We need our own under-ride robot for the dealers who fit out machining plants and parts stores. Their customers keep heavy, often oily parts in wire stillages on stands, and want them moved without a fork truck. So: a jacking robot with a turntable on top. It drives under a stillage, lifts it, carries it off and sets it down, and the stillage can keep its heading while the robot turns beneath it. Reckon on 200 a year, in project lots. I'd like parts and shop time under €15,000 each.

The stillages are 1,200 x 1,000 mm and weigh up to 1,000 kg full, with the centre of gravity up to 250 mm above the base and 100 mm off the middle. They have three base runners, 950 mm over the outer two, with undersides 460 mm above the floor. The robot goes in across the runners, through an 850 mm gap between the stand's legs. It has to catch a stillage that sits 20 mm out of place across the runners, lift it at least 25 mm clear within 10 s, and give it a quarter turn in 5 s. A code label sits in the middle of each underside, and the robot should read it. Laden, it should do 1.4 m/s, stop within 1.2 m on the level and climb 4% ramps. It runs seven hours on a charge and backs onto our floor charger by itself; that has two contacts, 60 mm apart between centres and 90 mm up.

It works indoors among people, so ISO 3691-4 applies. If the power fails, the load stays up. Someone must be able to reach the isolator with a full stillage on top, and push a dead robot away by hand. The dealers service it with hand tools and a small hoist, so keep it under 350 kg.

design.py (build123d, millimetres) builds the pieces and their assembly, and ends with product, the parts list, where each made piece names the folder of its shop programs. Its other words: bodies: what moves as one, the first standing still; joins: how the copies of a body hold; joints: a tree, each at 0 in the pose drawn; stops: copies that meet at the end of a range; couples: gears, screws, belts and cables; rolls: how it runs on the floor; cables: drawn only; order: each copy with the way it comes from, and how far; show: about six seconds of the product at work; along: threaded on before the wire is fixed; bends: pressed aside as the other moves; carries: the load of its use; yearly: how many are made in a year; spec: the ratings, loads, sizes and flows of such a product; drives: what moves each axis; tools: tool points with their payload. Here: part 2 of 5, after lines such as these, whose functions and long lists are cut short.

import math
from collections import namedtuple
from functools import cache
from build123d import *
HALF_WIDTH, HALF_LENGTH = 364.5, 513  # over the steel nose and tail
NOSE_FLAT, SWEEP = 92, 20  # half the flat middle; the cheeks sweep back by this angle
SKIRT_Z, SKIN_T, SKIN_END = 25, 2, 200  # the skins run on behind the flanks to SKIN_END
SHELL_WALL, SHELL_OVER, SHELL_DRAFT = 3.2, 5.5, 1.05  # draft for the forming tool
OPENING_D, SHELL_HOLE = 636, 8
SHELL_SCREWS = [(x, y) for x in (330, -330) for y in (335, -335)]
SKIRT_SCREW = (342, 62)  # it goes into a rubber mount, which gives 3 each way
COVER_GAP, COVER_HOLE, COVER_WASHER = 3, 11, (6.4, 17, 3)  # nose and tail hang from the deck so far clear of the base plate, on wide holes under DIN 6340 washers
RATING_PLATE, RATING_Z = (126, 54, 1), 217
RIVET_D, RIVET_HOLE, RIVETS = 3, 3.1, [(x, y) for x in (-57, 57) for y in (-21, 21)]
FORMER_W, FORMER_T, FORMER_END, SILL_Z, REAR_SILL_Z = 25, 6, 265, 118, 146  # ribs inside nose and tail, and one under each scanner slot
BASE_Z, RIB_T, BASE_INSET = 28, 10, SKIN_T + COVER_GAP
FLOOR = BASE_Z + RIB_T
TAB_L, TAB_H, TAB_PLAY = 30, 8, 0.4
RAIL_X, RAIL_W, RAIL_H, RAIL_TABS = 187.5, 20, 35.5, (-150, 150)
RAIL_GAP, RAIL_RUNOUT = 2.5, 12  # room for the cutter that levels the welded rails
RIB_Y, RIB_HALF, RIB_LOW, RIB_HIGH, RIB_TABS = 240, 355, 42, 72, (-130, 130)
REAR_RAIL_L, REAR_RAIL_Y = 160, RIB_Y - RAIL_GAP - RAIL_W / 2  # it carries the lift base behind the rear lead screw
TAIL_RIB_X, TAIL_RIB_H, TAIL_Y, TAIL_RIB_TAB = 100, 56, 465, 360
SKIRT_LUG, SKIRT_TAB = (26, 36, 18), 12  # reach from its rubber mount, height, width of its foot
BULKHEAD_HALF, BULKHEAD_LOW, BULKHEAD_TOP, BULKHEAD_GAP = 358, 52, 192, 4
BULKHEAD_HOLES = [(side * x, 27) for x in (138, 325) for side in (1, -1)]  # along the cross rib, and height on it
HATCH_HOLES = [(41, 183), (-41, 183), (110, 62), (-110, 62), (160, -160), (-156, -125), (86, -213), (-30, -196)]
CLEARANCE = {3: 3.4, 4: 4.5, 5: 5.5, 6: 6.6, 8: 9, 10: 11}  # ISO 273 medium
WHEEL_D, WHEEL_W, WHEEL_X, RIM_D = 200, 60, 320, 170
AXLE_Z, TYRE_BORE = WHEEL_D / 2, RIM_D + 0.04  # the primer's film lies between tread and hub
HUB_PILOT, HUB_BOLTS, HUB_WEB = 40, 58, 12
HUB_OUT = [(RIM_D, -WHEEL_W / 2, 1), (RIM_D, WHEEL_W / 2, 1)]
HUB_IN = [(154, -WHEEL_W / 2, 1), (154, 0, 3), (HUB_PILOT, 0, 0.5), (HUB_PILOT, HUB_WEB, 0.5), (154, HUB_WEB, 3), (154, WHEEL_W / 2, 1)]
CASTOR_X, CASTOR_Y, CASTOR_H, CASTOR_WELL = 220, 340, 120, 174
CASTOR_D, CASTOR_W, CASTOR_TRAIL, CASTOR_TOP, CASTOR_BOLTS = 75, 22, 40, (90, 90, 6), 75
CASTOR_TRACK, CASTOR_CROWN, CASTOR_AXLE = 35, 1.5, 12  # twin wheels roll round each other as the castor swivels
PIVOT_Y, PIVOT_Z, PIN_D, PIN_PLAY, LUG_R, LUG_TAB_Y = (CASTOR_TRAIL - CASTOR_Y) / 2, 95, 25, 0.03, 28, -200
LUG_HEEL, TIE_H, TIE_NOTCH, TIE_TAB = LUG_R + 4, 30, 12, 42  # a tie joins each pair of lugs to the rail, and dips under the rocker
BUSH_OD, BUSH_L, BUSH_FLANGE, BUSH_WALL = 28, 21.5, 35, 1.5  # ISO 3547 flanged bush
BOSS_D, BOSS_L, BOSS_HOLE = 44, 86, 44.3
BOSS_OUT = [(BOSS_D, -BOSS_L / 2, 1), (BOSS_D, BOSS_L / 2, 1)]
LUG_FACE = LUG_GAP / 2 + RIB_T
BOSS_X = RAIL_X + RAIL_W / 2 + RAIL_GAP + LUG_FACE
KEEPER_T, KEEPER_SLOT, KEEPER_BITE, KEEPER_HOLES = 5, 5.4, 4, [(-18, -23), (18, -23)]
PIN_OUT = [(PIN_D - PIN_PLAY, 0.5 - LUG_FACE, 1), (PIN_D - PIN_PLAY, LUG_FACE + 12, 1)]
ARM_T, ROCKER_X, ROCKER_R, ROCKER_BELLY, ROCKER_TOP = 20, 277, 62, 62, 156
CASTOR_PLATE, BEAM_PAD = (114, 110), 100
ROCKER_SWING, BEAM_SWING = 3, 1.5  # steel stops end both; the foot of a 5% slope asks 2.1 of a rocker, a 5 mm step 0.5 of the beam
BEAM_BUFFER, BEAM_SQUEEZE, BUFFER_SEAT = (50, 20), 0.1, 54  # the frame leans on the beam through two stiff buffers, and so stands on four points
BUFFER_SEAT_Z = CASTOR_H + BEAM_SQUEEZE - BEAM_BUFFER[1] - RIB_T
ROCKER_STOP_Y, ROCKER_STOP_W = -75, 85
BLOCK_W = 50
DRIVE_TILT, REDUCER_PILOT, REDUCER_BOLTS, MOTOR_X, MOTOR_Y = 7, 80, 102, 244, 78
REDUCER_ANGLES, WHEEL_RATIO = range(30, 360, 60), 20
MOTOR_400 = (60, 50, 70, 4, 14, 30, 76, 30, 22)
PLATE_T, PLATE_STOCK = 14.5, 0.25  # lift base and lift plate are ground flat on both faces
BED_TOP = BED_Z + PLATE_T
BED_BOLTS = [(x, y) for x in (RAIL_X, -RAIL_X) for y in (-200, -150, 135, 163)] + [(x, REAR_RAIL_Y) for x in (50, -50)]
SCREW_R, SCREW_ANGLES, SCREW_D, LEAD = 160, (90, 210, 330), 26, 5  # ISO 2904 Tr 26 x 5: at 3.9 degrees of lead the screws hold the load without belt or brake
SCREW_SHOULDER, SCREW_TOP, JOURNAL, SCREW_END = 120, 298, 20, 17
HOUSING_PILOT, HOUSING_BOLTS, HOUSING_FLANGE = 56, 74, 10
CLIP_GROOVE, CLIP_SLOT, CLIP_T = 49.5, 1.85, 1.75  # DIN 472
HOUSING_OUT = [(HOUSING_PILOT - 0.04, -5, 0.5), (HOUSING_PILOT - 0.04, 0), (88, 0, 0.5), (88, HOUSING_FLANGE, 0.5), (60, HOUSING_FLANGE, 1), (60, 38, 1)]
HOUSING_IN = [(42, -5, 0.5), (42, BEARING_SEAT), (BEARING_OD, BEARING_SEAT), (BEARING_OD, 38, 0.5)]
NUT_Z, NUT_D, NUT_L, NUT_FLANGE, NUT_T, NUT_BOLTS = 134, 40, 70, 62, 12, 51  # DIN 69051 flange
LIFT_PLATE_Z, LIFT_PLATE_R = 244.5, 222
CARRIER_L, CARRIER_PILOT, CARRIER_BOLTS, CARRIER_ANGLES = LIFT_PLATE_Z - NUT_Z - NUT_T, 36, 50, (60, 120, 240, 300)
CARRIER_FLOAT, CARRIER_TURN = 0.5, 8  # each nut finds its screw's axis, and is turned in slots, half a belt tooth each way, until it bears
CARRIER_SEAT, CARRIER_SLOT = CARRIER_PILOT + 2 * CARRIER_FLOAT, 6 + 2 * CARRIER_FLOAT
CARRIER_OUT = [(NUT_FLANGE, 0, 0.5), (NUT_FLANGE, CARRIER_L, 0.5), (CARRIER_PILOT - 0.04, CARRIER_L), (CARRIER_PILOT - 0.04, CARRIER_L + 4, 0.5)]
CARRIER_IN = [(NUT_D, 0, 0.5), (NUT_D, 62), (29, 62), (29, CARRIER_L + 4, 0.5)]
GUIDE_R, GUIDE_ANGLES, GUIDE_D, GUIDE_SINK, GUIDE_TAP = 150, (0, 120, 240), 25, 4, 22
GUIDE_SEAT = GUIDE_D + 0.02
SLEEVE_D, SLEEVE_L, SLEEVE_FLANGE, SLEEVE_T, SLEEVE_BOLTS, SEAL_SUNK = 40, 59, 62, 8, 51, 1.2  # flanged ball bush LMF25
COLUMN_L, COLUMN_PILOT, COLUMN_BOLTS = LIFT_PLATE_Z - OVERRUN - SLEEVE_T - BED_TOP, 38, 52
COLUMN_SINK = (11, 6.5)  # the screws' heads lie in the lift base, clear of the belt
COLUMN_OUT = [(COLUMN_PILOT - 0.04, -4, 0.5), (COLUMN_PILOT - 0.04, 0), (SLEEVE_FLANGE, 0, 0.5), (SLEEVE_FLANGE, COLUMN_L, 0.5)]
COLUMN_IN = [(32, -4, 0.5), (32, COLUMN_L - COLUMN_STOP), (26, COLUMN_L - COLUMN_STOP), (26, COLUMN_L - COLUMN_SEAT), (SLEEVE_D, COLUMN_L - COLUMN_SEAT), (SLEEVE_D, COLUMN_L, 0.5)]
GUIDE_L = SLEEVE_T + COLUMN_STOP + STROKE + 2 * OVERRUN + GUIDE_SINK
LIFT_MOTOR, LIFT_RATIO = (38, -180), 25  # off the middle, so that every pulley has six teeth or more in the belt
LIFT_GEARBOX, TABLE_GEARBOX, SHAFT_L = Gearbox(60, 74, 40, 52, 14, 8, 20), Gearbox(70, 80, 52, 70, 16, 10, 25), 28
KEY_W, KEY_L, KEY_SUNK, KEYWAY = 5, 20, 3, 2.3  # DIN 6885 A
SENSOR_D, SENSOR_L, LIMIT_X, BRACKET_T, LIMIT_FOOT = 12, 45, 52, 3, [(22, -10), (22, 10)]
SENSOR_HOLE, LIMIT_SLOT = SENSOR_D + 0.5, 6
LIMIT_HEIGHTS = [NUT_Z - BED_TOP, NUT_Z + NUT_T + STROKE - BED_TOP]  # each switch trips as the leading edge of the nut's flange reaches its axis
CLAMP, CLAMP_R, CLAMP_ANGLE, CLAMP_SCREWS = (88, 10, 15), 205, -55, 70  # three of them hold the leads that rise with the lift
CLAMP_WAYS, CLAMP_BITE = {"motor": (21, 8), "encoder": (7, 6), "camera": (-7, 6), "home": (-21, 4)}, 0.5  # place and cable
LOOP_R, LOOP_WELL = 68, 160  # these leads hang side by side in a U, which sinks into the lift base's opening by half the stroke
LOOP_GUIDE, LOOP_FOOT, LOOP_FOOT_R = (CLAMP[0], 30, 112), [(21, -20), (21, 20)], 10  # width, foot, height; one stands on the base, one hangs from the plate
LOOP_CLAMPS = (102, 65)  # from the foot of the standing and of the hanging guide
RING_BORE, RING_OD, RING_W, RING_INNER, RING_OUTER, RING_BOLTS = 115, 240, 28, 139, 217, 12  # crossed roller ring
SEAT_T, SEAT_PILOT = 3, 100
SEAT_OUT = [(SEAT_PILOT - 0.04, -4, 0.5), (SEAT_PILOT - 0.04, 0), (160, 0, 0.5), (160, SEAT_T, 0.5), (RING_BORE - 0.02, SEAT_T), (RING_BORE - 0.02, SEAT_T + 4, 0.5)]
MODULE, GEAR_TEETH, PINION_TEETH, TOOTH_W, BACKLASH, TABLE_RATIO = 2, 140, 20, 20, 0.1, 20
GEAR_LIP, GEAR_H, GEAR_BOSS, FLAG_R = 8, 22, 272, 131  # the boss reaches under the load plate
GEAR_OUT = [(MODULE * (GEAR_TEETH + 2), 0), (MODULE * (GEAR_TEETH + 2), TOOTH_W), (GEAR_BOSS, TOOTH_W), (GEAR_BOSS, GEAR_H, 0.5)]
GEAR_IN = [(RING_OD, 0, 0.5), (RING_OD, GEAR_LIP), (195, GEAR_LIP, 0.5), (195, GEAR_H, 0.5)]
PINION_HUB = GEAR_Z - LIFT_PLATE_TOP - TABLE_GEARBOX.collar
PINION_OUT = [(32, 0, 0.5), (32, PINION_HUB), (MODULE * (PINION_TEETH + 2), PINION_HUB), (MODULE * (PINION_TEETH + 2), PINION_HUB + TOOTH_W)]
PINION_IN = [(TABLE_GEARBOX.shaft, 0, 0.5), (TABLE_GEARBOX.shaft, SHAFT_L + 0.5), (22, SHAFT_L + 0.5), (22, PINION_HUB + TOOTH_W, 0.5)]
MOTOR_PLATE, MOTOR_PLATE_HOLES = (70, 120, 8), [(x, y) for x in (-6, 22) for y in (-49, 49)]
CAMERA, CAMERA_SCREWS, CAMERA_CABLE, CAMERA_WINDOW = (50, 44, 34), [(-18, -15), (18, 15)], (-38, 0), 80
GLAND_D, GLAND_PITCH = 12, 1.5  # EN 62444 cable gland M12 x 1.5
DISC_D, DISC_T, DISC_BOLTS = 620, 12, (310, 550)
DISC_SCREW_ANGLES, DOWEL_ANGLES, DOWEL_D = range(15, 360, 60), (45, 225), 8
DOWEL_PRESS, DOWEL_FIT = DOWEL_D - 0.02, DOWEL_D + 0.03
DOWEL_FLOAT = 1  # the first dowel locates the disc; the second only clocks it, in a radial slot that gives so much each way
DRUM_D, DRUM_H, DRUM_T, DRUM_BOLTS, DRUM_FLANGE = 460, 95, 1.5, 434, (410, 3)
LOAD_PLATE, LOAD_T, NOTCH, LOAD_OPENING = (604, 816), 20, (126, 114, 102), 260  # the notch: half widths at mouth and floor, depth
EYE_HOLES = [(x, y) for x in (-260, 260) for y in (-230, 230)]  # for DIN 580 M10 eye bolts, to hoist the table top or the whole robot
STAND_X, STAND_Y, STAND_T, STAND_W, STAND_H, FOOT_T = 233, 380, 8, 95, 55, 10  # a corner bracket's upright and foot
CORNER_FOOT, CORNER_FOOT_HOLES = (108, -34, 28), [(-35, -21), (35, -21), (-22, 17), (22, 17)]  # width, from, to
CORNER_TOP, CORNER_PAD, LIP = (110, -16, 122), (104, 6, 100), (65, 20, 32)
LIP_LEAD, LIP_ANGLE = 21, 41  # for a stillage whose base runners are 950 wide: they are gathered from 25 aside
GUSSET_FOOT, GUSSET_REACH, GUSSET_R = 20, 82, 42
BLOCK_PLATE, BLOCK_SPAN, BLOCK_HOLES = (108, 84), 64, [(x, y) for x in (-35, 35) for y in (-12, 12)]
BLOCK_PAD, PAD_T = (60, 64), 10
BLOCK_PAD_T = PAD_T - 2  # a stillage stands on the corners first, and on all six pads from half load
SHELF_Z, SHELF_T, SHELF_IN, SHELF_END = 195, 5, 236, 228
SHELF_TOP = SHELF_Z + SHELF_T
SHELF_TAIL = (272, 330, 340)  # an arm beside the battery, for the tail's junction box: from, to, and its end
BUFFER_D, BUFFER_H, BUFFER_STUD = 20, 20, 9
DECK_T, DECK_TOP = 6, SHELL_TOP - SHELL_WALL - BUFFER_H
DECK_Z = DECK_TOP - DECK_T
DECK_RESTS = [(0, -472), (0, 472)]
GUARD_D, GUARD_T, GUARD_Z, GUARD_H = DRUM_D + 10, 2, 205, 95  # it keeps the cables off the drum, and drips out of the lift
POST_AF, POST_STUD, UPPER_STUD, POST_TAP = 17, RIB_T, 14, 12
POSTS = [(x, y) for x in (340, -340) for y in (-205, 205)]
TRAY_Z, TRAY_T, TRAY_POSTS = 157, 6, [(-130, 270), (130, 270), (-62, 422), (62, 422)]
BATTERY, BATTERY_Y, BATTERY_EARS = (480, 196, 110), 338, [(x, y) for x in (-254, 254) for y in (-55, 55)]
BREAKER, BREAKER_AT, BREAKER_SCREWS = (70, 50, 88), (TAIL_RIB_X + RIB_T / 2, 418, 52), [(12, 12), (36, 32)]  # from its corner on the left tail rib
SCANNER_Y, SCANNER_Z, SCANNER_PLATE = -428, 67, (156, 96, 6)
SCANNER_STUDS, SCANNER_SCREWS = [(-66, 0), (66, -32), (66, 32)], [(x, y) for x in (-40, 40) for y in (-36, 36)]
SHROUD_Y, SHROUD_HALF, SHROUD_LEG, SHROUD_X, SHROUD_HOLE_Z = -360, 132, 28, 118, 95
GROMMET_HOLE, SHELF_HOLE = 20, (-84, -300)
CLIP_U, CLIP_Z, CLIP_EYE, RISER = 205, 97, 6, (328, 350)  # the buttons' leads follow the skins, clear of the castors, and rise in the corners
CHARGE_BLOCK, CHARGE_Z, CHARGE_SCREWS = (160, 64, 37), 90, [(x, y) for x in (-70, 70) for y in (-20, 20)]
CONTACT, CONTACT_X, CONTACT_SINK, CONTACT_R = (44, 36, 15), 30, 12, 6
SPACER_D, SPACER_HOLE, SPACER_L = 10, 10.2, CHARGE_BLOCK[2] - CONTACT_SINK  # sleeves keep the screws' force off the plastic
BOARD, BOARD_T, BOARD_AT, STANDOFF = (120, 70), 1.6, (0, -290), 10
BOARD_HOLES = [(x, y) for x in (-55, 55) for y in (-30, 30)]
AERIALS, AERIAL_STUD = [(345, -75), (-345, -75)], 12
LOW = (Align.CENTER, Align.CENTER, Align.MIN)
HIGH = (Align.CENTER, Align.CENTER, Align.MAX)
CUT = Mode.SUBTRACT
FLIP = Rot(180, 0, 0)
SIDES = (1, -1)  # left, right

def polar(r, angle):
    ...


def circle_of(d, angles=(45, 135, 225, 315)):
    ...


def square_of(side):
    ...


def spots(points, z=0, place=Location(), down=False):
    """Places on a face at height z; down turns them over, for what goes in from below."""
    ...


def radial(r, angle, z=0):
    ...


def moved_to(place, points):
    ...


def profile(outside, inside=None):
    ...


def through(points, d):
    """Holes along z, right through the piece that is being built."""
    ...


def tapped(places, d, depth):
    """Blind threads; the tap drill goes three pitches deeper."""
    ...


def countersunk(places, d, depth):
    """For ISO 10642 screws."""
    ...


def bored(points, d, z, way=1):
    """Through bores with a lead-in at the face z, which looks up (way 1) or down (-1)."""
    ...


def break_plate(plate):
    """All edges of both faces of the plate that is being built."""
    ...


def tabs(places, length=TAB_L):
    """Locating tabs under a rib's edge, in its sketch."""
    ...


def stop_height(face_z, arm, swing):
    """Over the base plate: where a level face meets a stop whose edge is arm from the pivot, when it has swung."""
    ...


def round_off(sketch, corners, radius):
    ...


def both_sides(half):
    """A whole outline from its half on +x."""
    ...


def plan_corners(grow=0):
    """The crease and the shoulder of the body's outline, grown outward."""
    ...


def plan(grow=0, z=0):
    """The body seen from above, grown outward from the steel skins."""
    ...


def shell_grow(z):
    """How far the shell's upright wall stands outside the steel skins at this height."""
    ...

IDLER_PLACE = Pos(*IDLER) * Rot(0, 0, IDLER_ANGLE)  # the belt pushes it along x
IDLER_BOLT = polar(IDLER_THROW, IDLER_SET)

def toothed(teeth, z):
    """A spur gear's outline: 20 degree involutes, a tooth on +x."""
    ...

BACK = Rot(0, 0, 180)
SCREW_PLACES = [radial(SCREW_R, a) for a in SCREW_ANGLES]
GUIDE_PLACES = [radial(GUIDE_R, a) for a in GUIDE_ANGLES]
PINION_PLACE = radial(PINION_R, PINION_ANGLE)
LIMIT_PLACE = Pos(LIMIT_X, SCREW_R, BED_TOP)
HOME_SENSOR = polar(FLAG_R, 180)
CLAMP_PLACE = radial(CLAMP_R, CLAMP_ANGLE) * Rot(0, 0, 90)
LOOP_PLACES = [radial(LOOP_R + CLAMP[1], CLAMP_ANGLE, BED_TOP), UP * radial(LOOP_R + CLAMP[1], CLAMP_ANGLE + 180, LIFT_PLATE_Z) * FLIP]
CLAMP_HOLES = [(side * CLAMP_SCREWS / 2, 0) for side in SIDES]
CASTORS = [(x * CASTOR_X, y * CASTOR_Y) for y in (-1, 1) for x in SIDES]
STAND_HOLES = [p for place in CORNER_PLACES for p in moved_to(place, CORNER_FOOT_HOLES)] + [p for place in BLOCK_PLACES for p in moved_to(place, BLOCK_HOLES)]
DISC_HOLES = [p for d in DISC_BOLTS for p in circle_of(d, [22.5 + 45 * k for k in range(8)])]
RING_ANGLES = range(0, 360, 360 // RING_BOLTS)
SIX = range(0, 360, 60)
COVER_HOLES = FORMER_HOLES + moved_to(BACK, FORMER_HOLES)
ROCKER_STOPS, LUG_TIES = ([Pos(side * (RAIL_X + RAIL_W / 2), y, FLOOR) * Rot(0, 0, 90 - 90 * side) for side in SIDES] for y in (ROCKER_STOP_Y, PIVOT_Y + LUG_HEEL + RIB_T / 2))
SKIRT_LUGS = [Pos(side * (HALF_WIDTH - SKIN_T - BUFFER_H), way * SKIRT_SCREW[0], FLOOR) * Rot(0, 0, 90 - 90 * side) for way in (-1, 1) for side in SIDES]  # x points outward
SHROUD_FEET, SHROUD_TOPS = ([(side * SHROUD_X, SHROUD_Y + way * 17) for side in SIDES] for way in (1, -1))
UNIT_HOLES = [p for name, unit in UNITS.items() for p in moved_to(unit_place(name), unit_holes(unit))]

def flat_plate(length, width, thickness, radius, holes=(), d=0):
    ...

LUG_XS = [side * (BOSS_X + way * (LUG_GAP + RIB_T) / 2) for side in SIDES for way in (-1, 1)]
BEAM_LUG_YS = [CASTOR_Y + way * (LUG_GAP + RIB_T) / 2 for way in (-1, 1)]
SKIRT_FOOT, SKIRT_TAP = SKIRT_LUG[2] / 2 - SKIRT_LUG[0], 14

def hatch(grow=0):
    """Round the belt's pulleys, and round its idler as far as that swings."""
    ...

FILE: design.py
def make_base_plate():
    outline, opening = plan(-BASE_INSET), hatch()
    across = [(x, way * (RIB_Y + RIB_T / 2)) for x in RIB_TABS for way in SIDES] + [(0, y) for y in (*BEAM_LUG_YS, TAIL_Y + RIB_T / 2)]
    across += [p for place in ROCKER_STOPS + LUG_TIES for p in moved_to(place, [(TIE_TAB, 0)])]
    along = [(x, LUG_TAB_Y) for x in LUG_XS] + [(side * TAIL_RIB_X, TAIL_RIB_TAB) for side in SIDES]
    with BuildPart() as base:
        with BuildSketch():
            add(outline)
            RectangleRounded(2 * (HALF_WIDTH + shell_grow(FLOOR) - SHELL_WALL - 1), 2 * SKIN_END - 10, 5)  # backs the flanks
            with Locations(*[(side * (WHEEL_X + 26), 0) for side in SIDES]):  # wheel notches
                RectangleRounded(120, WHEEL_D - 10, 10, mode=CUT)
            with Locations(*[(side * ROCKER_X, 0) for side in SIDES]):
                RectangleRounded(60, 100, 10, mode=CUT)
            with Locations(*CASTORS):
                Circle(CASTOR_WELL / 2, mode=CUT)
            add(opening, mode=CUT)
            with Locations(*across, *[Pos(x, y) * Rot(0, 0, 90) for x, y in along]):  # slots for the ribs' tabs
                Rectangle(TAB_L + 2 * TAB_PLAY, RIB_T + 2 * TAB_PLAY, mode=CUT)
            with Locations((0, REAR_RAIL_Y), *[Pos(side * RAIL_X, y) * Rot(0, 0, 90) for side in SIDES for y in RAIL_TABS]):
                Rectangle(TAB_L + 2 * TAB_PLAY, RAIL_W + 2 * TAB_PLAY, mode=CUT)
            with Locations(*[Pos(0, 0, -FLOOR) * place * Pos(SKIRT_FOOT, 0) for place in SKIRT_LUGS]):
                Rectangle(SKIRT_TAB + 2 * TAB_PLAY, RIB_T + 2 * TAB_PLAY, mode=CUT)
        extrude(amount=RIB_T)
        through([*POSTS, *TRAY_POSTS, *SHROUD_FEET, *moved_to(Pos(0, SCANNER_Y), SCANNER_STUDS)], 6)
        break_plate(base)
        through(HATCH_HOLES, 4)
    return base.part


def rail_outline(length, tab_places, stock=0):
    """Its ends slope away from the top, so that the cutter runs out."""
    end = length / 2
    with BuildSketch() as face:
        Polygon(*both_sides([(end, 0), (end, RAIL_H - RAIL_RUNOUT), (end - RAIL_RUNOUT - stock, RAIL_H + stock)]), align=None)
        tabs(tab_places)
    return face.sketch


def rail(outline, bolts):
    with BuildPart() as bar:
        extrude(outline, RAIL_W / 2, both=True)
        tapped([Pos(x, RAIL_H) * Rot(-90, 0, 0) for x in bolts], 8, 18)
    return bar.part


RAIL, REAR_RAIL = (2 * RIB_Y, RAIL_TABS), (REAR_RAIL_L, [0])


def make_rail():
    return rail(rail_outline(*RAIL), [y for x, y in BED_BOLTS if x == RAIL_X])


def make_rear_rail():
    return rail(rail_outline(*REAR_RAIL), [x for x, y in BED_BOLTS if y == REAR_RAIL_Y])


def make_rocker_stop():
    """If the frame pitches forward, it lands on these and stands on the front castors."""
    with BuildPart() as stop:
        with BuildSketch():
            Rectangle(ROCKER_STOP_W, stop_height(ROCKER_BELLY, ROCKER_STOP_Y + RIB_T / 2 - PIVOT_Y, ROCKER_SWING), align=Align.MIN)
            tabs([TIE_TAB])
        extrude(amount=RIB_T / 2, both=True)
    return stop.part


def make_lug_tie():
    """x runs outward from the rail."""
    start = RAIL_X + RAIL_W / 2
    with BuildPart() as tie:
        with BuildSketch():
            Rectangle(BOSS_X + LUG_FACE - start, TIE_H, align=Align.MIN)
            with Locations((ROCKER_X - start, TIE_H)):
                RectangleRounded(ARM_T + 10, 2 * TIE_NOTCH, 5, mode=CUT)
            tabs([TIE_TAB])
        extrude(amount=RIB_T / 2, both=True)
    return tie.part


def make_skirt_lug():
    """It reaches over the lowest former, and takes the stud of the skin's rubber mount at x = 0."""
    (reach, height, foot), under = SKIRT_LUG, FORMER_T + 2 * COVER_GAP
    with BuildPart() as bracket:
        with BuildSketch() as face:
            Polygon((-reach, 0), (foot - reach, 0), (foot - reach, under), (0, under), (0, height), (-reach, height), align=None)
            round_off(face, [(-reach, height)], RIB_T)
            tabs([SKIRT_FOOT], SKIRT_TAB)
        extrude(amount=RIB_T / 2, both=True)
        tapped([Pos(0, SKIRT_SCREW[1] - FLOOR) * Rot(0, 90, 0)], 6, SKIRT_TAP)
    return bracket.part


def make_cross_rib():
    corners = both_sides([(RIB_HALF, 0), (RIB_HALF, RIB_LOW), (RAIL_X, RIB_LOW), (RAIL_X - 40, RIB_HIGH)])
    with BuildPart() as rib:
        with BuildSketch() as face:
            Polygon(*corners, align=None)
            round_off(face, corners[1:-1], 10)
            tabs(RIB_TABS)
        extrude(amount=RIB_T / 2, both=True)
        through(BULKHEAD_HOLES, 5)
    return rib.part


def make_bulkhead():
    """It keeps a hand in the scanner slot from the lift and the drive wheels. y is the height over the base plate."""
    with BuildPart() as wall:
        with BuildSketch() as face:
            with Locations((0, BULKHEAD_LOW - FLOOR)):
                Rectangle(2 * BULKHEAD_HALF, BULKHEAD_TOP - BULKHEAD_LOW, align=(Align.CENTER, Align.MIN))
            with Locations(*[(side * ROCKER_X, ROCKER_TOP + 12 - FLOOR) for side in SIDES]):
                Rectangle(ARM_T + 2 * BULKHEAD_GAP, ROCKER_TOP, align=(Align.CENTER, Align.MAX), mode=CUT)
            fillet(face.vertices(), 4)
        extrude(amount=SKIN_T)
        through(BULKHEAD_HOLES, CLEARANCE[5])
    return wall.part


def lug(feet, tab=0):
    """A pivot lug about its pin: a round crown on a foot, given as (x, height of its edge) at each end."""
    drop = PIVOT_Z - FLOOR
    (x0, h0), (x1, h1) = feet
    left, right = (x0, h0 - drop), (x1, h1 - drop)
    touch = [polar(LUG_R, math.degrees(math.atan2(y, x) + way * math.acos(LUG_R / math.hypot(x, y)))) for (x, y), way in ((left, -1), (right, 1))]
    with BuildPart() as plate:
        with BuildSketch():
            with BuildLine():
                Polyline(touch[0], left, (x0, -drop), (x1, -drop), right, touch[1])
                ThreePointArc(touch[1], (0, LUG_R), touch[0])
            make_face()
            with Locations((0, -drop)):
                tabs([tab])
        extrude(amount=RIB_T / 2, both=True)
        through([(0, 0)], PIN_D)
        through(KEEPER_HOLES, 6)
    return plate.part


def make_rocker_lug():
    return lug([(-RIB_Y - PIVOT_Y, RIB_LOW), (LUG_HEEL, RIB_LOW)], LUG_TAB_Y - PIVOT_Y)


def make_beam_lug():
    return lug([(side * (TAIL_RIB_X - RIB_T / 2), RIB_LOW) for side in (-1, 1)])


def make_tail_rib():
    """The two horns beside the buffer's seat are the beam's stop."""
    hump = stop_height(CASTOR_H, TAIL_RIB_X + RIB_T / 2, BEAM_SWING)
    with BuildPart() as rib:
        with BuildSketch():
            with Locations((RIB_Y + RIB_T - TAIL_RIB_TAB, 0)):
                Rectangle(TAIL_Y - RIB_Y - RIB_T, TAIL_RIB_H, align=Align.MIN)
            with Locations((CASTOR_Y - TAIL_RIB_TAB, TAIL_RIB_H)):
                Trapezoid(2 * LUG_FACE, hump - TAIL_RIB_H, 60, align=(Align.CENTER, Align.MIN))
            with Locations((CASTOR_Y - TAIL_RIB_TAB, BUFFER_SEAT_Z - FLOOR)):
                Rectangle(BUFFER_SEAT + 2 * TAB_PLAY, hump, align=(Align.CENTER, Align.MIN), mode=CUT)
            tabs([0])
        extrude(amount=RIB_T / 2, both=True)
        through(moved_to(Pos(BREAKER_AT[1] - TAIL_RIB_TAB, BREAKER_AT[2] - FLOOR), BREAKER_SCREWS), 5)
    return rib.part


def make_buffer_seat():
    return flat_plate(BUFFER_SEAT, BUFFER_SEAT, RIB_T, 10, [(0, 0)], 8)


def make_tail_plate():
    middle, half = CHARGE_Z - FLOOR, TAIL_RIB_X + RIB_T / 2
    corners = both_sides([(half, 0), (half, TAIL_RIB_H + 8), (CHARGE_BLOCK[0] / 2 + 4, middle + 34), (55, middle + 34), (55, middle - 20)])
    with BuildPart() as plate:
        with BuildSketch() as face:
            Polygon(*corners, align=None)
            round_off(face, corners[1:-1], 6)
            tabs([0])
        extrude(amount=RIB_T / 2, both=True)
        through(moved_to(Pos(0, middle), CHARGE_SCREWS), 6)
    return plate.part


# ================================================================ running gear
def make_rocker():
    """About the wheel's axle; x runs toward the tail. The land ahead of the pivot stops on the cross rib, the belly on the rocker stop."""
    nose, belly, top, deck = -CASTOR_Y - 67, ROCKER_BELLY - AXLE_Z, ROCKER_TOP - AXLE_Z, CASTOR_H - 4 - AXLE_Z
    land = PIVOT_Z - AXLE_Z + RIB_LOW - stop_height(PIVOT_Z, PIVOT_Y + RIB_Y + RIB_T, ROCKER_SWING)
    corners = [(0, top), (nose + 28, top), (nose, top - 28), (nose, deck), (-RIB_Y - 45, deck), (-RIB_Y - 18, land), (-RIB_Y + 6, land), (PIVOT_Y - 24, belly), (0, belly)]
    with BuildPart() as rocker:
        with BuildSketch() as face:
            Polygon(*corners, align=None)
            round_off(face, corners[1:8], 4)
            Circle(ROCKER_R)
        extrude(amount=ARM_T / 2, both=True)
        through([(0, 0)], REDUCER_PILOT)
        through([(PIVOT_Y, PIVOT_Z - AXLE_Z)], BOSS_HOLE)
        through(circle_of(REDUCER_BOLTS, [a + DRIVE_TILT for a in REDUCER_ANGLES]), CLEARANCE[8])
    return rocker.part


BOSS_IN = [(BUSH_OD, -BOSS_L / 2, 0.5), (BUSH_OD, BOSS_L / 2, 0.5)]


def make_rocker_boss():
    with BuildPart() as boss:
        revolve(profile(BOSS_OUT, BOSS_IN), Axis.Z)
    return boss.part


def make_castor_plate():
    with BuildPart() as plate:
        with BuildSketch() as face:
            with Locations((ROCKER_X - ARM_T / 2 - CASTOR_X, 0)):
                Rectangle(*CASTOR_PLATE, align=(Align.MAX, Align.CENTER))
            fillet(face.vertices().group_by(Axis.X)[0], 12)
        extrude(amount=ARM_T)
        through(square_of(CASTOR_BOLTS), 8)
    return plate.part


def make_beam():
    with BuildPart() as beam:
        with BuildSketch():
            Rectangle(2 * CASTOR_X, BOSS_L)
            with GridLocations(2 * CASTOR_X, 0, 2, 1):
                RectangleRounded(BEAM_PAD, BEAM_PAD, 6)
        extrude(amount=ARM_T)
        through([p for side in SIDES for p in moved_to(Pos(side * CASTOR_X, 0), square_of(CASTOR_BOLTS))], 8)
    return beam.part


def make_beam_block():
    with BuildPart() as block:
        Box(BLOCK_W, BLOCK_W, BOSS_L)
        for way in SIDES:
            bored([(0, 0)], BUSH_OD, way * BOSS_L / 2, way)
    return block.part


def make_pivot_pin():
    with BuildPart() as pin:
        revolve(profile(PIN_OUT), Axis.Z)
        with Locations((0, KEEPER_BITE - PIN_D / 2, LUG_FACE)):  # the keeper's slot
            Box(PIN_D, 10, KEEPER_SLOT, align=(Align.CENTER, Align.MAX, Align.MIN), mode=CUT)
    return pin.part


def make_keeper():
    with BuildPart() as keeper:
        with BuildSketch():
            with Locations((0, KEEPER_BITE - PIN_D / 2 - 0.2)):
                RectangleRounded(56, 24, 3, align=(Align.CENTER, Align.MAX))
        extrude(amount=KEEPER_T)
        through(KEEPER_HOLES, CLEARANCE[6])
    return keeper.part


def make_wheel_hub():
    with BuildPart() as hub:
        revolve(profile(HUB_OUT, HUB_IN), Axis.Z)
        through(circle_of(HUB_BOLTS, SIX), CLEARANCE[8])
        through(circle_of(112, [a + 30 for a in SIX]), 20)
    return hub.part


# ================================================================ lift
def motor_gap(square, inward=0):
    """The way for the table's motor or gearbox, in a sketch; it may run on toward the middle, for the plugs."""
    with Locations(PINION_PLACE * Pos(-inward / 2, 0)):
        RectangleRounded(square + 8 + inward, square + 8, 8, mode=CUT)


def make_lift_base():
    edge = BOSS_X - LUG_FACE - 1
    corners = both_sides([(edge, -228), (edge, 177), (130, 177), (REAR_RAIL_L / 2 - RAIL_RUNOUT, RIB_Y - 1)])
    with BuildPart() as bed:
        with BuildSketch() as face:
            Polygon(*corners, align=None)
            fillet(face.vertices(), 10)
            Circle(LOOP_WELL / 2, mode=CUT)
            motor_gap(MOTOR_400[0], 90)
        extrude(amount=PLATE_T)
        bored(circle_of(2 * SCREW_R, SCREW_ANGLES), HOUSING_PILOT, PLATE_T)
        bored(circle_of(2 * GUIDE_R, GUIDE_ANGLES), COLUMN_PILOT, PLATE_T)
        bored([LIFT_MOTOR], LIFT_GEARBOX.pilot, PLATE_T)
        through([p for place in SCREW_PLACES for p in moved_to(place, circle_of(HOUSING_BOLTS))] + moved_to(CLAMP_PLACE, CLAMP_HOLES), 6)
        through(moved_to(IDLER_PLACE, [IDLER_BOLT]), 10)
        with Locations(*[p for place in GUIDE_PLACES for p in spots(circle_of(COLUMN_BOLTS), 0, place, True)]):
            CounterBoreHole(CLEARANCE[6] / 2, COLUMN_SINK[0] / 2, COLUMN_SINK[1], PLATE_T)
        through(moved_to(LIMIT_PLACE, LIMIT_FOOT) + moved_to(LOOP_PLACES[0], LOOP_FOOT), 5)
        through(BED_BOLTS, CLEARANCE[8])
        countersunk(spots(circle_of(LIFT_GEARBOX.bolts), place=Pos(*LIFT_MOTOR), down=True), 5, PLATE_T)
    return bed.part


def make_bearing_housing():
    with BuildPart() as housing:
        revolve(profile(HOUSING_OUT, HOUSING_IN), Axis.Z)
        with Locations((0, 0, SCREW_SHOULDER - BED_TOP)):
            Cylinder(CLIP_GROOVE / 2, CLIP_SLOT, align=LOW, mode=CUT)
        through(circle_of(HOUSING_BOLTS), CLEARANCE[6])
    return housing.part


def make_nut_carrier():
    with BuildPart() as carrier:
        revolve(profile(CARRIER_OUT, CARRIER_IN), Axis.Z)
        tapped(spots(circle_of(NUT_BOLTS), down=True), 6, 15)
        tapped(spots(circle_of(CARRIER_BOLTS, CARRIER_ANGLES), CARRIER_L), 6, 16)
    return carrier.part


def make_guide_column():
    with BuildPart() as column:
        revolve(profile(COLUMN_OUT, COLUMN_IN), Axis.Z)
        tapped(spots(circle_of(COLUMN_BOLTS), down=True), 6, 15)
        tapped(spots(circle_of(SLEEVE_BOLTS), COLUMN_L), 5, 15)
    return column.part


GUIDE_OUT = [(GUIDE_D, 0, 1), (GUIDE_D, GUIDE_L, 1)]


def make_guide_shaft():
    with BuildPart() as shaft:
        revolve(profile(GUIDE_OUT), Axis.Z)
        tapped([Pos(0, 0, GUIDE_L), FLIP], 10, GUIDE_TAP)
    return shaft.part


def make_lift_plate():
    with BuildPart() as plate:
        with BuildSketch():
            Circle(LIFT_PLATE_R)
            motor_gap(TABLE_GEARBOX.size)
            with Locations((LIFT_MOTOR[0] - 9, LIFT_MOTOR[1] - 14)):  # the lift motor and its plugs stand in this notch
                RectangleRounded(92, 98, 10, mode=CUT)
            with Locations(*SCREW_PLACES):
                for angle in CARRIER_ANGLES:
                    SlotArc(CenterArc((0, 0), CARRIER_BOLTS / 2, angle - CARRIER_TURN, 2 * CARRIER_TURN), CARRIER_SLOT, mode=CUT)
        extrude(amount=PLATE_T)
        through([(0, 0)], SEAT_PILOT)
        bored(circle_of(2 * SCREW_R, SCREW_ANGLES), CARRIER_SEAT, 0, -1)
        with Locations(*spots(circle_of(2 * GUIDE_R, GUIDE_ANGLES), down=True)):
            CounterBoreHole(CLEARANCE[10] / 2, GUIDE_SEAT / 2, GUIDE_SINK, PLATE_T)
        through(circle_of(RING_INNER, RING_ANGLES), CLEARANCE[8])
        through(moved_to(PINION_PLACE, MOTOR_PLATE_HOLES), 6)
        through(moved_to(LOOP_PLACES[1], LOOP_FOOT), 5)
        through([HOME_SENSOR], SENSOR_HOLE)
    return plate.part


LIMIT_BRACKET = (40, 34, LIMIT_HEIGHTS[1] + 16)  # width, foot, height


def angle_bracket(width, foot, height):
    """Bent from sheet; the foot points to +x."""
    with BuildPart() as bracket:
        with BuildSketch(Plane.XZ) as side_view:
            Polygon((0, 0), (foot, 0), (foot, BRACKET_T), (BRACKET_T, BRACKET_T), (BRACKET_T, height), (0, height), align=None)
            round_off(side_view, [(0, 0)], 2 * BRACKET_T)
            round_off(side_view, [(BRACKET_T, BRACKET_T)], BRACKET_T)
        extrude(amount=width / 2, both=True)
    return bracket.part


def make_limit_bracket():
    blank = angle_bracket(*LIMIT_BRACKET)
    with BuildPart() as bracket:
        add(blank)
        through(LIMIT_FOOT, CLEARANCE[5])
        with BuildSketch(Plane.YZ):
            with Locations(*[(0, z) for z in LIMIT_HEIGHTS]):
                SlotCenterToCenter(LIMIT_SLOT, SENSOR_HOLE, rotation=90)
        extrude(amount=BRACKET_T, mode=CUT)
    return bracket.part


LOOP_HOLES = [(y, z) for y, _ in CLAMP_HOLES for z in LOOP_CLAMPS]


def make_loop_guide():
    """It carries the clamp at one end of the leads' U, and backs that leg."""
    blank = angle_bracket(*LOOP_GUIDE)
    with BuildPart() as guide:
        add(blank)
        fillet(guide.edges().filter_by(Axis.Z).group_by(Axis.X)[-1], LOOP_FOOT_R)
        through(LOOP_FOOT, CLEARANCE[5])
        with BuildSketch(Plane.YZ):
            with Locations(*LOOP_HOLES):
                Circle(CLINCH_HOLE / 2)
        extrude(amount=BRACKET_T, mode=CUT)
    return guide.part


def make_cable_clamp():
    """One of two like halves, which meet at y = 0 and squeeze each sheath a little."""
    length, height, width = CLAMP
    with BuildPart() as half:
        with BuildSketch() as face:
            Rectangle(length, height, align=(Align.CENTER, Align.MIN))
            fillet(face.vertices().group_by(Axis.Y)[-1], 2)
            for x, d in CLAMP_WAYS.values():
                with Locations((x, 0)):
                    Circle((d - CLAMP_BITE) / 2, mode=CUT)
        extrude(amount=width / 2, both=True)
        with Locations(*[Pos(x, height) * Rot(-90, 0, 0) for x, _ in CLAMP_HOLES]):
            Hole(CLEARANCE[6] / 2)
    return half.part


# ================================================================ turntable
def make_ring_seat():
    with BuildPart() as seat:
        revolve(profile(SEAT_OUT), Axis.Z)
        through(circle_of(RING_INNER, RING_ANGLES), CLEARANCE[8])
        through(CAMERA_SCREWS, CLEARANCE[4])
        through([CAMERA_CABLE], GLAND_D)
    return seat.part


def make_ring_gear():
    teeth = toothed(GEAR_TEETH, 0)
    with BuildPart() as gear:
        revolve(profile([(GEAR_OUT[0][0] + 2, 0), (GEAR_OUT[0][0] + 2, TOOTH_W), *GEAR_OUT[2:]], GEAR_IN), Axis.Z)
        through(circle_of(RING_OUTER, [*RING_ANGLES, *DISC_SCREW_ANGLES]), 8)
        through(circle_of(RING_OUTER, DOWEL_ANGLES), DOWEL_PRESS)
        tapped(spots([HOME_SENSOR], down=True), 6, 12)
        extrude(teeth, GEAR_H, dir=(0, 0, 1), mode=Mode.INTERSECT)
    return gear.part

def make_pinion():
    teeth = toothed(PINION_TEETH, 0)
    with BuildPart() as pinion:
        revolve(profile([*PINION_OUT[:2], *[(d + 2, z) for d, z in PINION_OUT[2:]]], PINION_IN), Axis.Z)
        extrude(teeth, PINION_HUB + TOOTH_W, dir=(0, 0, 1), mode=Mode.INTERSECT)
        Box(TABLE_GEARBOX.shaft / 2 + KEYWAY, KEY_W, 100, align=(Align.MIN, Align.CENTER, Align.CENTER), mode=CUT)
    return pinion.part


def make_motor_plate():
    with BuildPart() as plate:
        with BuildSketch():
            RectangleRounded(*MOTOR_PLATE[:2], 6)
            with Locations(*MOTOR_PLATE_HOLES):  # slots, to set the backlash
                SlotCenterToCenter(3, CLEARANCE[6], mode=CUT)
        extrude(amount=MOTOR_PLATE[2])
        bored([(0, 0)], TABLE_GEARBOX.pilot, 0, -1)
        countersunk(spots(circle_of(TABLE_GEARBOX.bolts), MOTOR_PLATE[2]), 5, MOTOR_PLATE[2])
    return plate.part


def make_table_disc():
    with BuildPart() as disc:
        Cylinder(DISC_D / 2, DISC_T, align=LOW)
        through([(0, 0)], CAMERA_WINDOW)
        break_plate(disc)
        countersunk(spots(circle_of(RING_OUTER, DISC_SCREW_ANGLES), DISC_T), 8, DISC_T)
        through(circle_of(RING_OUTER, DOWEL_ANGLES[:1]), DOWEL_FIT)
        with BuildSketch():
            with Locations(radial(RING_OUTER / 2, DOWEL_ANGLES[1])):
                SlotCenterToCenter(2 * DOWEL_FLOAT, DOWEL_FIT)
        extrude(amount=DISC_T, mode=CUT)
        countersunk(spots(DISC_HOLES, down=True), 10, DISC_T)
        through(circle_of(DRUM_BOLTS, SIX), 5)
    return disc.part


def make_camera_window():
    with BuildPart() as window:
        Cylinder(CAMERA_WINDOW / 2 + 12, 3, align=LOW)
    return window.part


def make_drum():
    with BuildPart() as drum:
        with BuildSketch():
            Circle(DRUM_D / 2)
            Circle(DRUM_D / 2 - DRUM_T, mode=CUT)
        extrude(amount=DRUM_H)
    return drum.part


def make_drum_flange():
    with BuildPart() as flange:
        with BuildSketch():
            Circle(DRUM_D / 2 - DRUM_T - 0.2)
            Circle(DRUM_FLANGE[0] / 2, mode=CUT)
        extrude(amount=DRUM_FLANGE[1])
        through(circle_of(DRUM_BOLTS, SIX), CLEARANCE[5])
    return flange.part


def make_load_plate():
    (width, length), (mouth, floor, depth) = LOAD_PLATE, NOTCH
    end = [(floor, length / 2 - depth), (mouth, length / 2), (width / 2, length / 2)]
    with BuildPart() as plate:
        with BuildSketch() as face:
            Polygon(*both_sides([*[(x, -y) for x, y in end], *end[::-1]]), align=None)
            fillet(face.vertices(), 10)
            Circle(LOAD_OPENING / 2, mode=CUT)
        extrude(amount=LOAD_T)
        through(DISC_HOLES + EYE_HOLES, 10)
        break_plate(plate)
        countersunk(spots(STAND_HOLES, down=True), 8, LOAD_T)
    return plate.part


def stand_plate(size, thickness, radius, holes=()):
    """A plate of a corner bracket: its width, and from where to where it reaches outward."""
    width, start, end = size
    with BuildPart() as plate:
        with BuildSketch():
            with Locations((0, (start + end) / 2)):
                RectangleRounded(width, end - start, radius)
        extrude(amount=thickness)
        if holes:
            through(holes, 8)
    return plate.part


def make_corner_foot():
    return stand_plate(CORNER_FOOT, FOOT_T, 3, CORNER_FOOT_HOLES)


def make_corner_top():
    return stand_plate(CORNER_TOP, STAND_T, 3)


def make_corner_pad():
    return stand_plate(CORNER_PAD, PAD_T, 8)


def make_upright():
    with BuildPart() as upright:
        Box(STAND_W, STAND_H, STAND_T)
    return upright.part


def make_gusset():
    throat = (GUSSET_FOOT, STAND_H - 10)
    with BuildPart() as gusset:
        with BuildSketch() as face:
            Polygon((0, 0), (GUSSET_FOOT, 0), throat, (GUSSET_REACH, throat[1]), (GUSSET_REACH, STAND_H), (0, STAND_H), align=None)
            round_off(face, [throat], GUSSET_R)
        extrude(amount=STAND_T / 2, both=True)
    return gusset.part


def make_lip():
    length, thick, high = LIP
    with BuildPart() as lip:
        with BuildSketch(Plane.YZ):  # the slope leads the stillage in
            Polygon((0, 0), (thick, 0), (thick, high), (LIP_LEAD * math.tan(math.radians(LIP_ANGLE)), high), (0, high - LIP_LEAD), align=None)
        extrude(amount=length / 2, both=True)
    return lip.part


def make_block_foot():
    return flat_plate(*BLOCK_PLATE, FOOT_T, 3, BLOCK_HOLES, 8)


def make_block_top():
    return flat_plate(*BLOCK_PLATE, STAND_T, 3)


def make_block_pad():
    return flat_plate(*BLOCK_PAD, BLOCK_PAD_T, 8)


# ================================================================ supports of the electrics
def post_outline(length, stud):
    """The turned stud, with a relief at the shoulder."""
    return [(6, -stud, 0.7), (6, -2), (4.6, -2), (4.6, 0), (POST_AF * 1.2, 0), (POST_AF * 1.2, length)]


def post(length, stud):
    with BuildPart() as pillar:
        revolve(profile(post_outline(length, stud)), Axis.Z)
        with BuildSketch(Plane.XY.offset(-stud)):
            RegularPolygon(POST_AF / 2, 6, major_radius=False)
        extrude(amount=length + stud, mode=Mode.INTERSECT)
        tapped([Pos(0, 0, length)], 6, POST_TAP)
    return pillar.part


LOWER_POST, UPPER_POST, TRAY_POST = (SHELF_Z - FLOOR, POST_STUD), (DECK_Z - SHELF_TOP, UPPER_STUD), (TRAY_Z - FLOOR, POST_STUD)


def make_lower_post():
    return post(*LOWER_POST)


def make_upper_post():
    return post(*UPPER_POST)


def make_tray_post():
    return post(*TRAY_POST)


def make_battery_tray():
    with BuildPart() as tray:
        with BuildSketch():
            RectangleRounded(BATTERY[0] + 56, BATTERY[1], 12)
            with GridLocations(140, 0, 3, 1):
                RectangleRounded(110, 90, 15, mode=CUT)
        extrude(amount=TRAY_T)
        through(BATTERY_EARS, 6)
        countersunk(spots(TRAY_POSTS, TRAY_T, Pos(0, -BATTERY_Y)), 6, TRAY_T)
    return tray.part


def make_electrics_plate():
    (x0, y0), edge, step = plan_corners(-35)[0], HALF_WIDTH - 7, 288
    half = [(x0, -y0), (step, (step - x0) * math.tan(math.radians(SWEEP)) - y0), (step, -278), (edge, -278), (edge, -60), (WHEEL_X - 36, -60), (WHEEL_X - 36, 60),
            (edge, 60), (edge, SHELF_END), (SHELF_IN, SHELF_END), (SHELF_IN, -SHELF_IN - 2)]
    near, far, end = SHELF_TAIL
    with BuildPart() as shelf:
        with BuildSketch() as face:
            Polygon(*both_sides(half), align=None)
            with Locations((-far, SHELF_END)):
                Rectangle(far - near, end - SHELF_END, align=Align.MIN)
            fillet(face.vertices(), 8)
        extrude(amount=SHELF_T)
        through([*POSTS, *SHROUD_TOPS, *AERIALS], CLEARANCE[6])
        through([SHELF_HOLE], GROMMET_HOLE)
        through(UNIT_HOLES, 4)
        through(moved_to(Pos(*BOARD_AT), BOARD_HOLES), 3)
    return shelf.part


def make_deck_plate():
    outline = plan(-4)
    with BuildSketch() as hatches:
        with Locations(Location(), BACK):
            Polygon(*both_sides([(314, 224), (314, 300), (270, 344), (270, 400), (130, 450)]), align=None)
        Circle(OPENING_D / 2 + 28, mode=CUT)
        fillet(hatches.vertices(), 12)
    with BuildPart() as deck:
        with BuildSketch():
            add(outline)
            add(hatches.sketch, mode=CUT)
            Circle(GUARD_D / 2 + 0.2, mode=CUT)
        extrude(amount=DECK_T)
        through([*POSTS, *COVER_HOLES], CLEARANCE[6])
        through([*SHELL_SCREWS, *DECK_RESTS], 6)
    return deck.part


def make_drum_guard():
    with BuildPart() as guard:
        with BuildSketch():
            Circle(GUARD_D / 2)
            Circle(GUARD_D / 2 - GUARD_T, mode=CUT)
        extrude(amount=GUARD_H)
    return guard.part


SHROUD_H, CLINCH_HOLE = SHELF_Z - FLOOR, 8.7


def make_shroud():
    """The dark wall behind the scanner, which also props the electrics plate."""
    t, leg, high = SKIN_T, SHROUD_LEG, SHROUD_H
    with BuildPart() as shroud:
        with BuildSketch(Plane.YZ) as side_view:
            Polygon((-t / 2, 0), (leg, 0), (leg, t), (t / 2, t), (t / 2, high), (-leg, high), (-leg, high - t), (-t / 2, high - t), align=None)
            round_off(side_view, [(-t / 2, 0), (t / 2, high)], 2 * t)
            round_off(side_view, [(t / 2, t), (-t / 2, high - t)], t)
        extrude(amount=SHROUD_HALF, both=True)
        through(moved_to(Pos(0, -SHROUD_Y), SHROUD_FEET), CLEARANCE[6])
        through(moved_to(Pos(0, -SHROUD_Y), SHROUD_TOPS), CLINCH_HOLE)
        with BuildSketch(Plane.XZ):
            with Locations((0, SHROUD_HOLE_Z - FLOOR)):
                Circle(GROMMET_HOLE / 2)
        extrude(amount=t, both=True, mode=CUT)
    return shroud.part


def make_scanner_plate():
    with BuildPart() as plate:
        with BuildSketch():
            RectangleRounded(*SCANNER_PLATE[:2], 6)
        extrude(amount=SCANNER_PLATE[2])
        through(SCANNER_STUDS, CLEARANCE[6])
        through(SCANNER_SCREWS, CLEARANCE[5])
    return plate.part


CONTACT_SPOTS = [(side * CONTACT_X, 0) for side in SIDES]
CONTACT_POCKET, CHARGE_SINK = (CONTACT[0] + 0.4, CONTACT[1] + 0.4, CONTACT_R), 13


def make_charge_block():
    with BuildPart() as block:
        with BuildSketch():
            RectangleRounded(*CHARGE_BLOCK[:2], 5)
        extrude(amount=CHARGE_BLOCK[2])
        with BuildSketch(Plane.XY.offset(CHARGE_BLOCK[2])):
            with Locations(*CONTACT_SPOTS):
                RectangleRounded(*CONTACT_POCKET)
        extrude(amount=-CONTACT_SINK, mode=CUT)
        through(CONTACT_SPOTS, SPACER_HOLE)
        with Locations(*spots(CHARGE_SCREWS, CHARGE_BLOCK[2])):
            CounterBoreHole(SPACER_HOLE / 2, CHARGE_SINK / 2, CONTACT_SINK)
    return block.part


def make_charge_contact():
    with BuildPart() as contact:
        with BuildSketch():
            RectangleRounded(*CONTACT[:2], CONTACT_R)
        extrude(amount=CONTACT[2])
        tapped([FLIP], 6, 9)
    return contact.part


# ================================================================ bought: fasteners
HEX_KEY = {3: 2.5, 4: 3, 5: 4, 6: 5, 8: 6, 10: 8}
SMALL_KEY = {3: 2, 4: 2.5, 5: 3, 6: 4, 8: 5, 10: 6}
CAP_HEAD = {3: 5.5, 4: 7, 5: 8.5, 6: 10, 8: 13, 10: 16}
BUTTON_HEAD = {3: 5.7, 4: 7.6, 5: 9.5, 6: 10.5, 8: 14, 10: 17.5}
NUTS = {6: (10, 5.2)}  # across flats, height
SHELL_SCREW_L = 10


@cache
def make_screw(standard, d, length):
    shank = [(d, -length, 0.08 * d)]
    if standard == "ISO4762":
        outline, top, key = [*shank, (d, 0), (CAP_HEAD[d], 0), (CAP_HEAD[d], d, 0.08 * d)], d, HEX_KEY[d]
    elif standard == "ISO7380":
        head = BUTTON_HEAD[d]
        outline, top, key = [*shank, (d, 0), (head, 0), (head, 0.1 * d), (0.8 * head, 0.36 * d), (0.85 * d, 0.55 * d)], 0.55 * d, SMALL_KEY[d]
    else:
        outline, top, key = [*shank, (d, -0.62 * d), (2.24 * d, 0)], 0, SMALL_KEY[d]
    with BuildPart() as screw:
        revolve(profile(outline), Axis.Z)
        with BuildSketch(Plane.XY.offset(top)):
            RegularPolygon(key / 2, 6, major_radius=False)
        extrude(amount=-0.45 * d, mode=CUT)
    return screw.part


def hexagon(flats, height, bore):
    with BuildPart() as nut:
        with BuildSketch():
            RegularPolygon(flats / 2, 6, major_radius=False)
            Circle(bore / 2, mode=CUT)
        extrude(amount=height)
    return nut.part


def make_nut(d):
    return hexagon(*NUTS[d], d)


def make_rivet():
    """As set, through the rating plate and the skin."""
    grip = RATING_PLATE[2] + SKIN_T
    head = [(RIVET_D, 0), (5.25, 0), (4.3, 0.95), (2.6, 1.55), (0.2, 1.8)]
    return turned([*[(d, -grip - z) for d, z in head[::-1]], *head])


def make_shell_screw():
    with BuildPart() as screw:
        revolve(profile([(6, -SHELL_SCREW_L, 0.5), (6, 0), (13.6, 0), (13.6, 1.2), (10, 1.2), (8, 2.5), (5.1, 3.3)]), Axis.Z)
        with BuildSketch(Plane.XY.offset(3.3)):
            RegularPolygon(SMALL_KEY[6] / 2, 6, major_radius=False)
        extrude(amount=-2.7, mode=CUT)
    return screw.part


def turned(outside, inside=None):
    with BuildPart() as piece:
        revolve(profile(outside, inside), Axis.Z)
    return piece.part


def ring(bore, outside, height, z=0):
    return turned([(outside, z), (outside, z + height)], [(bore, z), (bore, z + height)])


def make_clinch_nut():
    return turned([(CLINCH_HOLE, -0.9), (CLINCH_HOLE, 0), (11, 0), (11, 4)], [(6, -0.9), (6, 4)])


def make_standoff():
    with BuildPart() as standoff:
        with BuildSketch():
            RegularPolygon(2.75, 6, major_radius=False)
        extrude(amount=STANDOFF)
        Cylinder(1.5, 6, align=HIGH)
        with Locations((0, 0, STANDOFF)):
            Hole(1.5, 7)
    return standoff.part


def make_key(length):
    with BuildPart() as key:
        with BuildSketch():
            SlotOverall(length, KEY_W)
        extrude(amount=KEY_W)
        chamfer(key.edges().filter_by(Plane.XY), 0.3)
    return key.part


def keyway(shaft, z, length):
    with BuildSketch(Plane.YZ.offset(shaft / 2 - KEY_SUNK)) as slot:
        with Locations((0, z)):
            SlotOverall(length, KEY_W, rotation=90)
    return slot.sketch


def make_circlip():
    with BuildPart() as clip:
        with BuildSketch():
            Circle(CLIP_GROOVE / 2)
            with Locations((0, -0.9)):
                Circle(CLIP_GROOVE / 2 - 3.5, mode=CUT)
            with Locations(*[(side * 6.2, -20.8) for side in SIDES]):
                Circle(2.9)
                Circle(1.25, mode=CUT)
            Rectangle(7.3, CLIP_GROOVE, align=(Align.CENTER, Align.MAX), mode=CUT)
        extrude(amount=CLIP_T)
    return clip.part


def make_lock_nut():
    with BuildPart() as nut:
        revolve(profile([(32, -6, 0.5), (32, -1), (27, 0)], [(JOURNAL, -6), (JOURNAL, 0)]), Axis.Z)
        with PolarLocations(16, 4):
            Box(4, 4, 14, mode=CUT)
    return nut.part


def make_buffer():
    return turned([(6, -BUFFER_STUD, 0.5), (6, 0), (BUFFER_D, 0), (BUFFER_D, BUFFER_H)])


def make_beam_buffer():
    d, height = BEAM_BUFFER
    return turned([(8, -BUFFER_STUD, 0.6), (8, 0), (d, 0), (d, height, 1)])


def make_shell_mount():
    with BuildPart() as mount:
        add(make_buffer())
        with Locations((0, 0, BUFFER_H)):
            Hole(3, 8)
    return mount.part


def make_grommet(sheet, lip):
    hole = GROMMET_HOLE
    return turned([(hole + 2 * lip, -2.5, 1), (hole + 2 * lip, 0), (hole, 0), (hole, sheet), (hole + 5, sheet), (hole + 5, sheet + 2.5, 1)], [(15, -2.5, 1), (15, sheet + 2.5, 1)])


def make_cable_clip():
    """The lead runs along x."""
    with BuildPart() as clip:
        with BuildSketch():
            RectangleRounded(19, 19, 2)
        extrude(amount=2)
        with BuildSketch(Plane.YZ):
            with Locations((0, CLIP_EYE)):
                Circle(4.2)
                Rectangle(8.4, CLIP_EYE, align=(Align.CENTER, Align.MAX))
                Circle(2.7, mode=CUT)
        extrude(amount=4, both=True)
    return clip.part


def make_gland():
    with BuildPart() as gland:
        revolve(profile([(GLAND_D, -8), (GLAND_D, 5.5), (16.7, 5.5), (16.7, 16), (15.9, 17), (GLAND_D, 22)]), Axis.Z)
        with BuildSketch():
            RegularPolygon(7.5, 6, major_radius=False)
        extrude(amount=3.5)
        through([(0, 0)], 6)
    return gland.part


# ================================================================ bought: running gear and drives
def make_pivot_bush():
    foot = BUSH_WALL - BUSH_L
    return turned([(BUSH_OD, foot, 0.4), (BUSH_OD, 0), (BUSH_FLANGE, 0), (BUSH_FLANGE, BUSH_WALL)], [(PIN_D + 0.02, foot), (PIN_D + 0.02, BUSH_WALL, 0.8)])


def make_tyre():
    with BuildPart() as tyre:
        revolve(profile([(WHEEL_D, -WHEEL_W / 2), (WHEEL_D, WHEEL_W / 2)], [(TYRE_BORE, -WHEEL_W / 2), (TYRE_BORE, WHEEL_W / 2)]), Axis.Z)
        fillet(tyre.edges().filter_by(GeomType.CIRCLE).group_by(SortBy.RADIUS)[-1], 4)
    return tyre.part


RACE_Z = CASTOR_H - 18


def make_castor_top():
    """The castor's top and fork are drawn from the floor under its swivel."""
    with BuildPart() as top:
        with BuildSketch(Plane.XY.offset(CASTOR_H)):
            RectangleRounded(*CASTOR_TOP[:2], 8)
        extrude(amount=-CASTOR_TOP[2])
        revolve(profile([(34, RACE_Z - 14), (34, RACE_Z - 10.1), (20, RACE_Z - 10.1), (20, RACE_Z), (76, RACE_Z, 1), (76, CASTOR_H - 1)]), Axis.Z)
        through(square_of(CASTOR_BOLTS), CLEARANCE[8])
    return top.part


def make_castor_fork():
    """One leg between the twin wheels."""
    axle, inside, outside = CASTOR_D / 2, (CASTOR_TRACK - CASTOR_W) / 2 - 0.1, (CASTOR_TRACK + CASTOR_W) / 2 + 0.1
    with BuildPart() as fork:
        with BuildSketch(Plane.YZ):
            Polygon((-34, RACE_Z - 5), (CASTOR_TRAIL - 10, axle - 9), (CASTOR_TRAIL + 13, axle + 3), (34, RACE_Z - 5), align=None)
            with Locations((CASTOR_TRAIL, axle)):
                Circle(14)
        extrude(amount=inside - 1, both=True)
        with Locations((0, 0, RACE_Z - 15)):  # room for the king pin's head
            Cylinder(18, 15, align=LOW, mode=CUT)
        revolve(profile([(76, RACE_Z - 10, 1), (76, RACE_Z, 1)], [(20.1, RACE_Z - 10), (20.1, RACE_Z)]), Axis.Z)
        with Locations(Pos(0, CASTOR_TRAIL, axle) * Rot(0, 90, 0)):
            Cylinder(10, 2 * inside)
            Cylinder(CASTOR_AXLE / 2, 2 * outside)
            with Locations(*[(0, 0, side * (outside + 1)) for side in SIDES]):
                Cylinder(10, 2)
    return fork.part
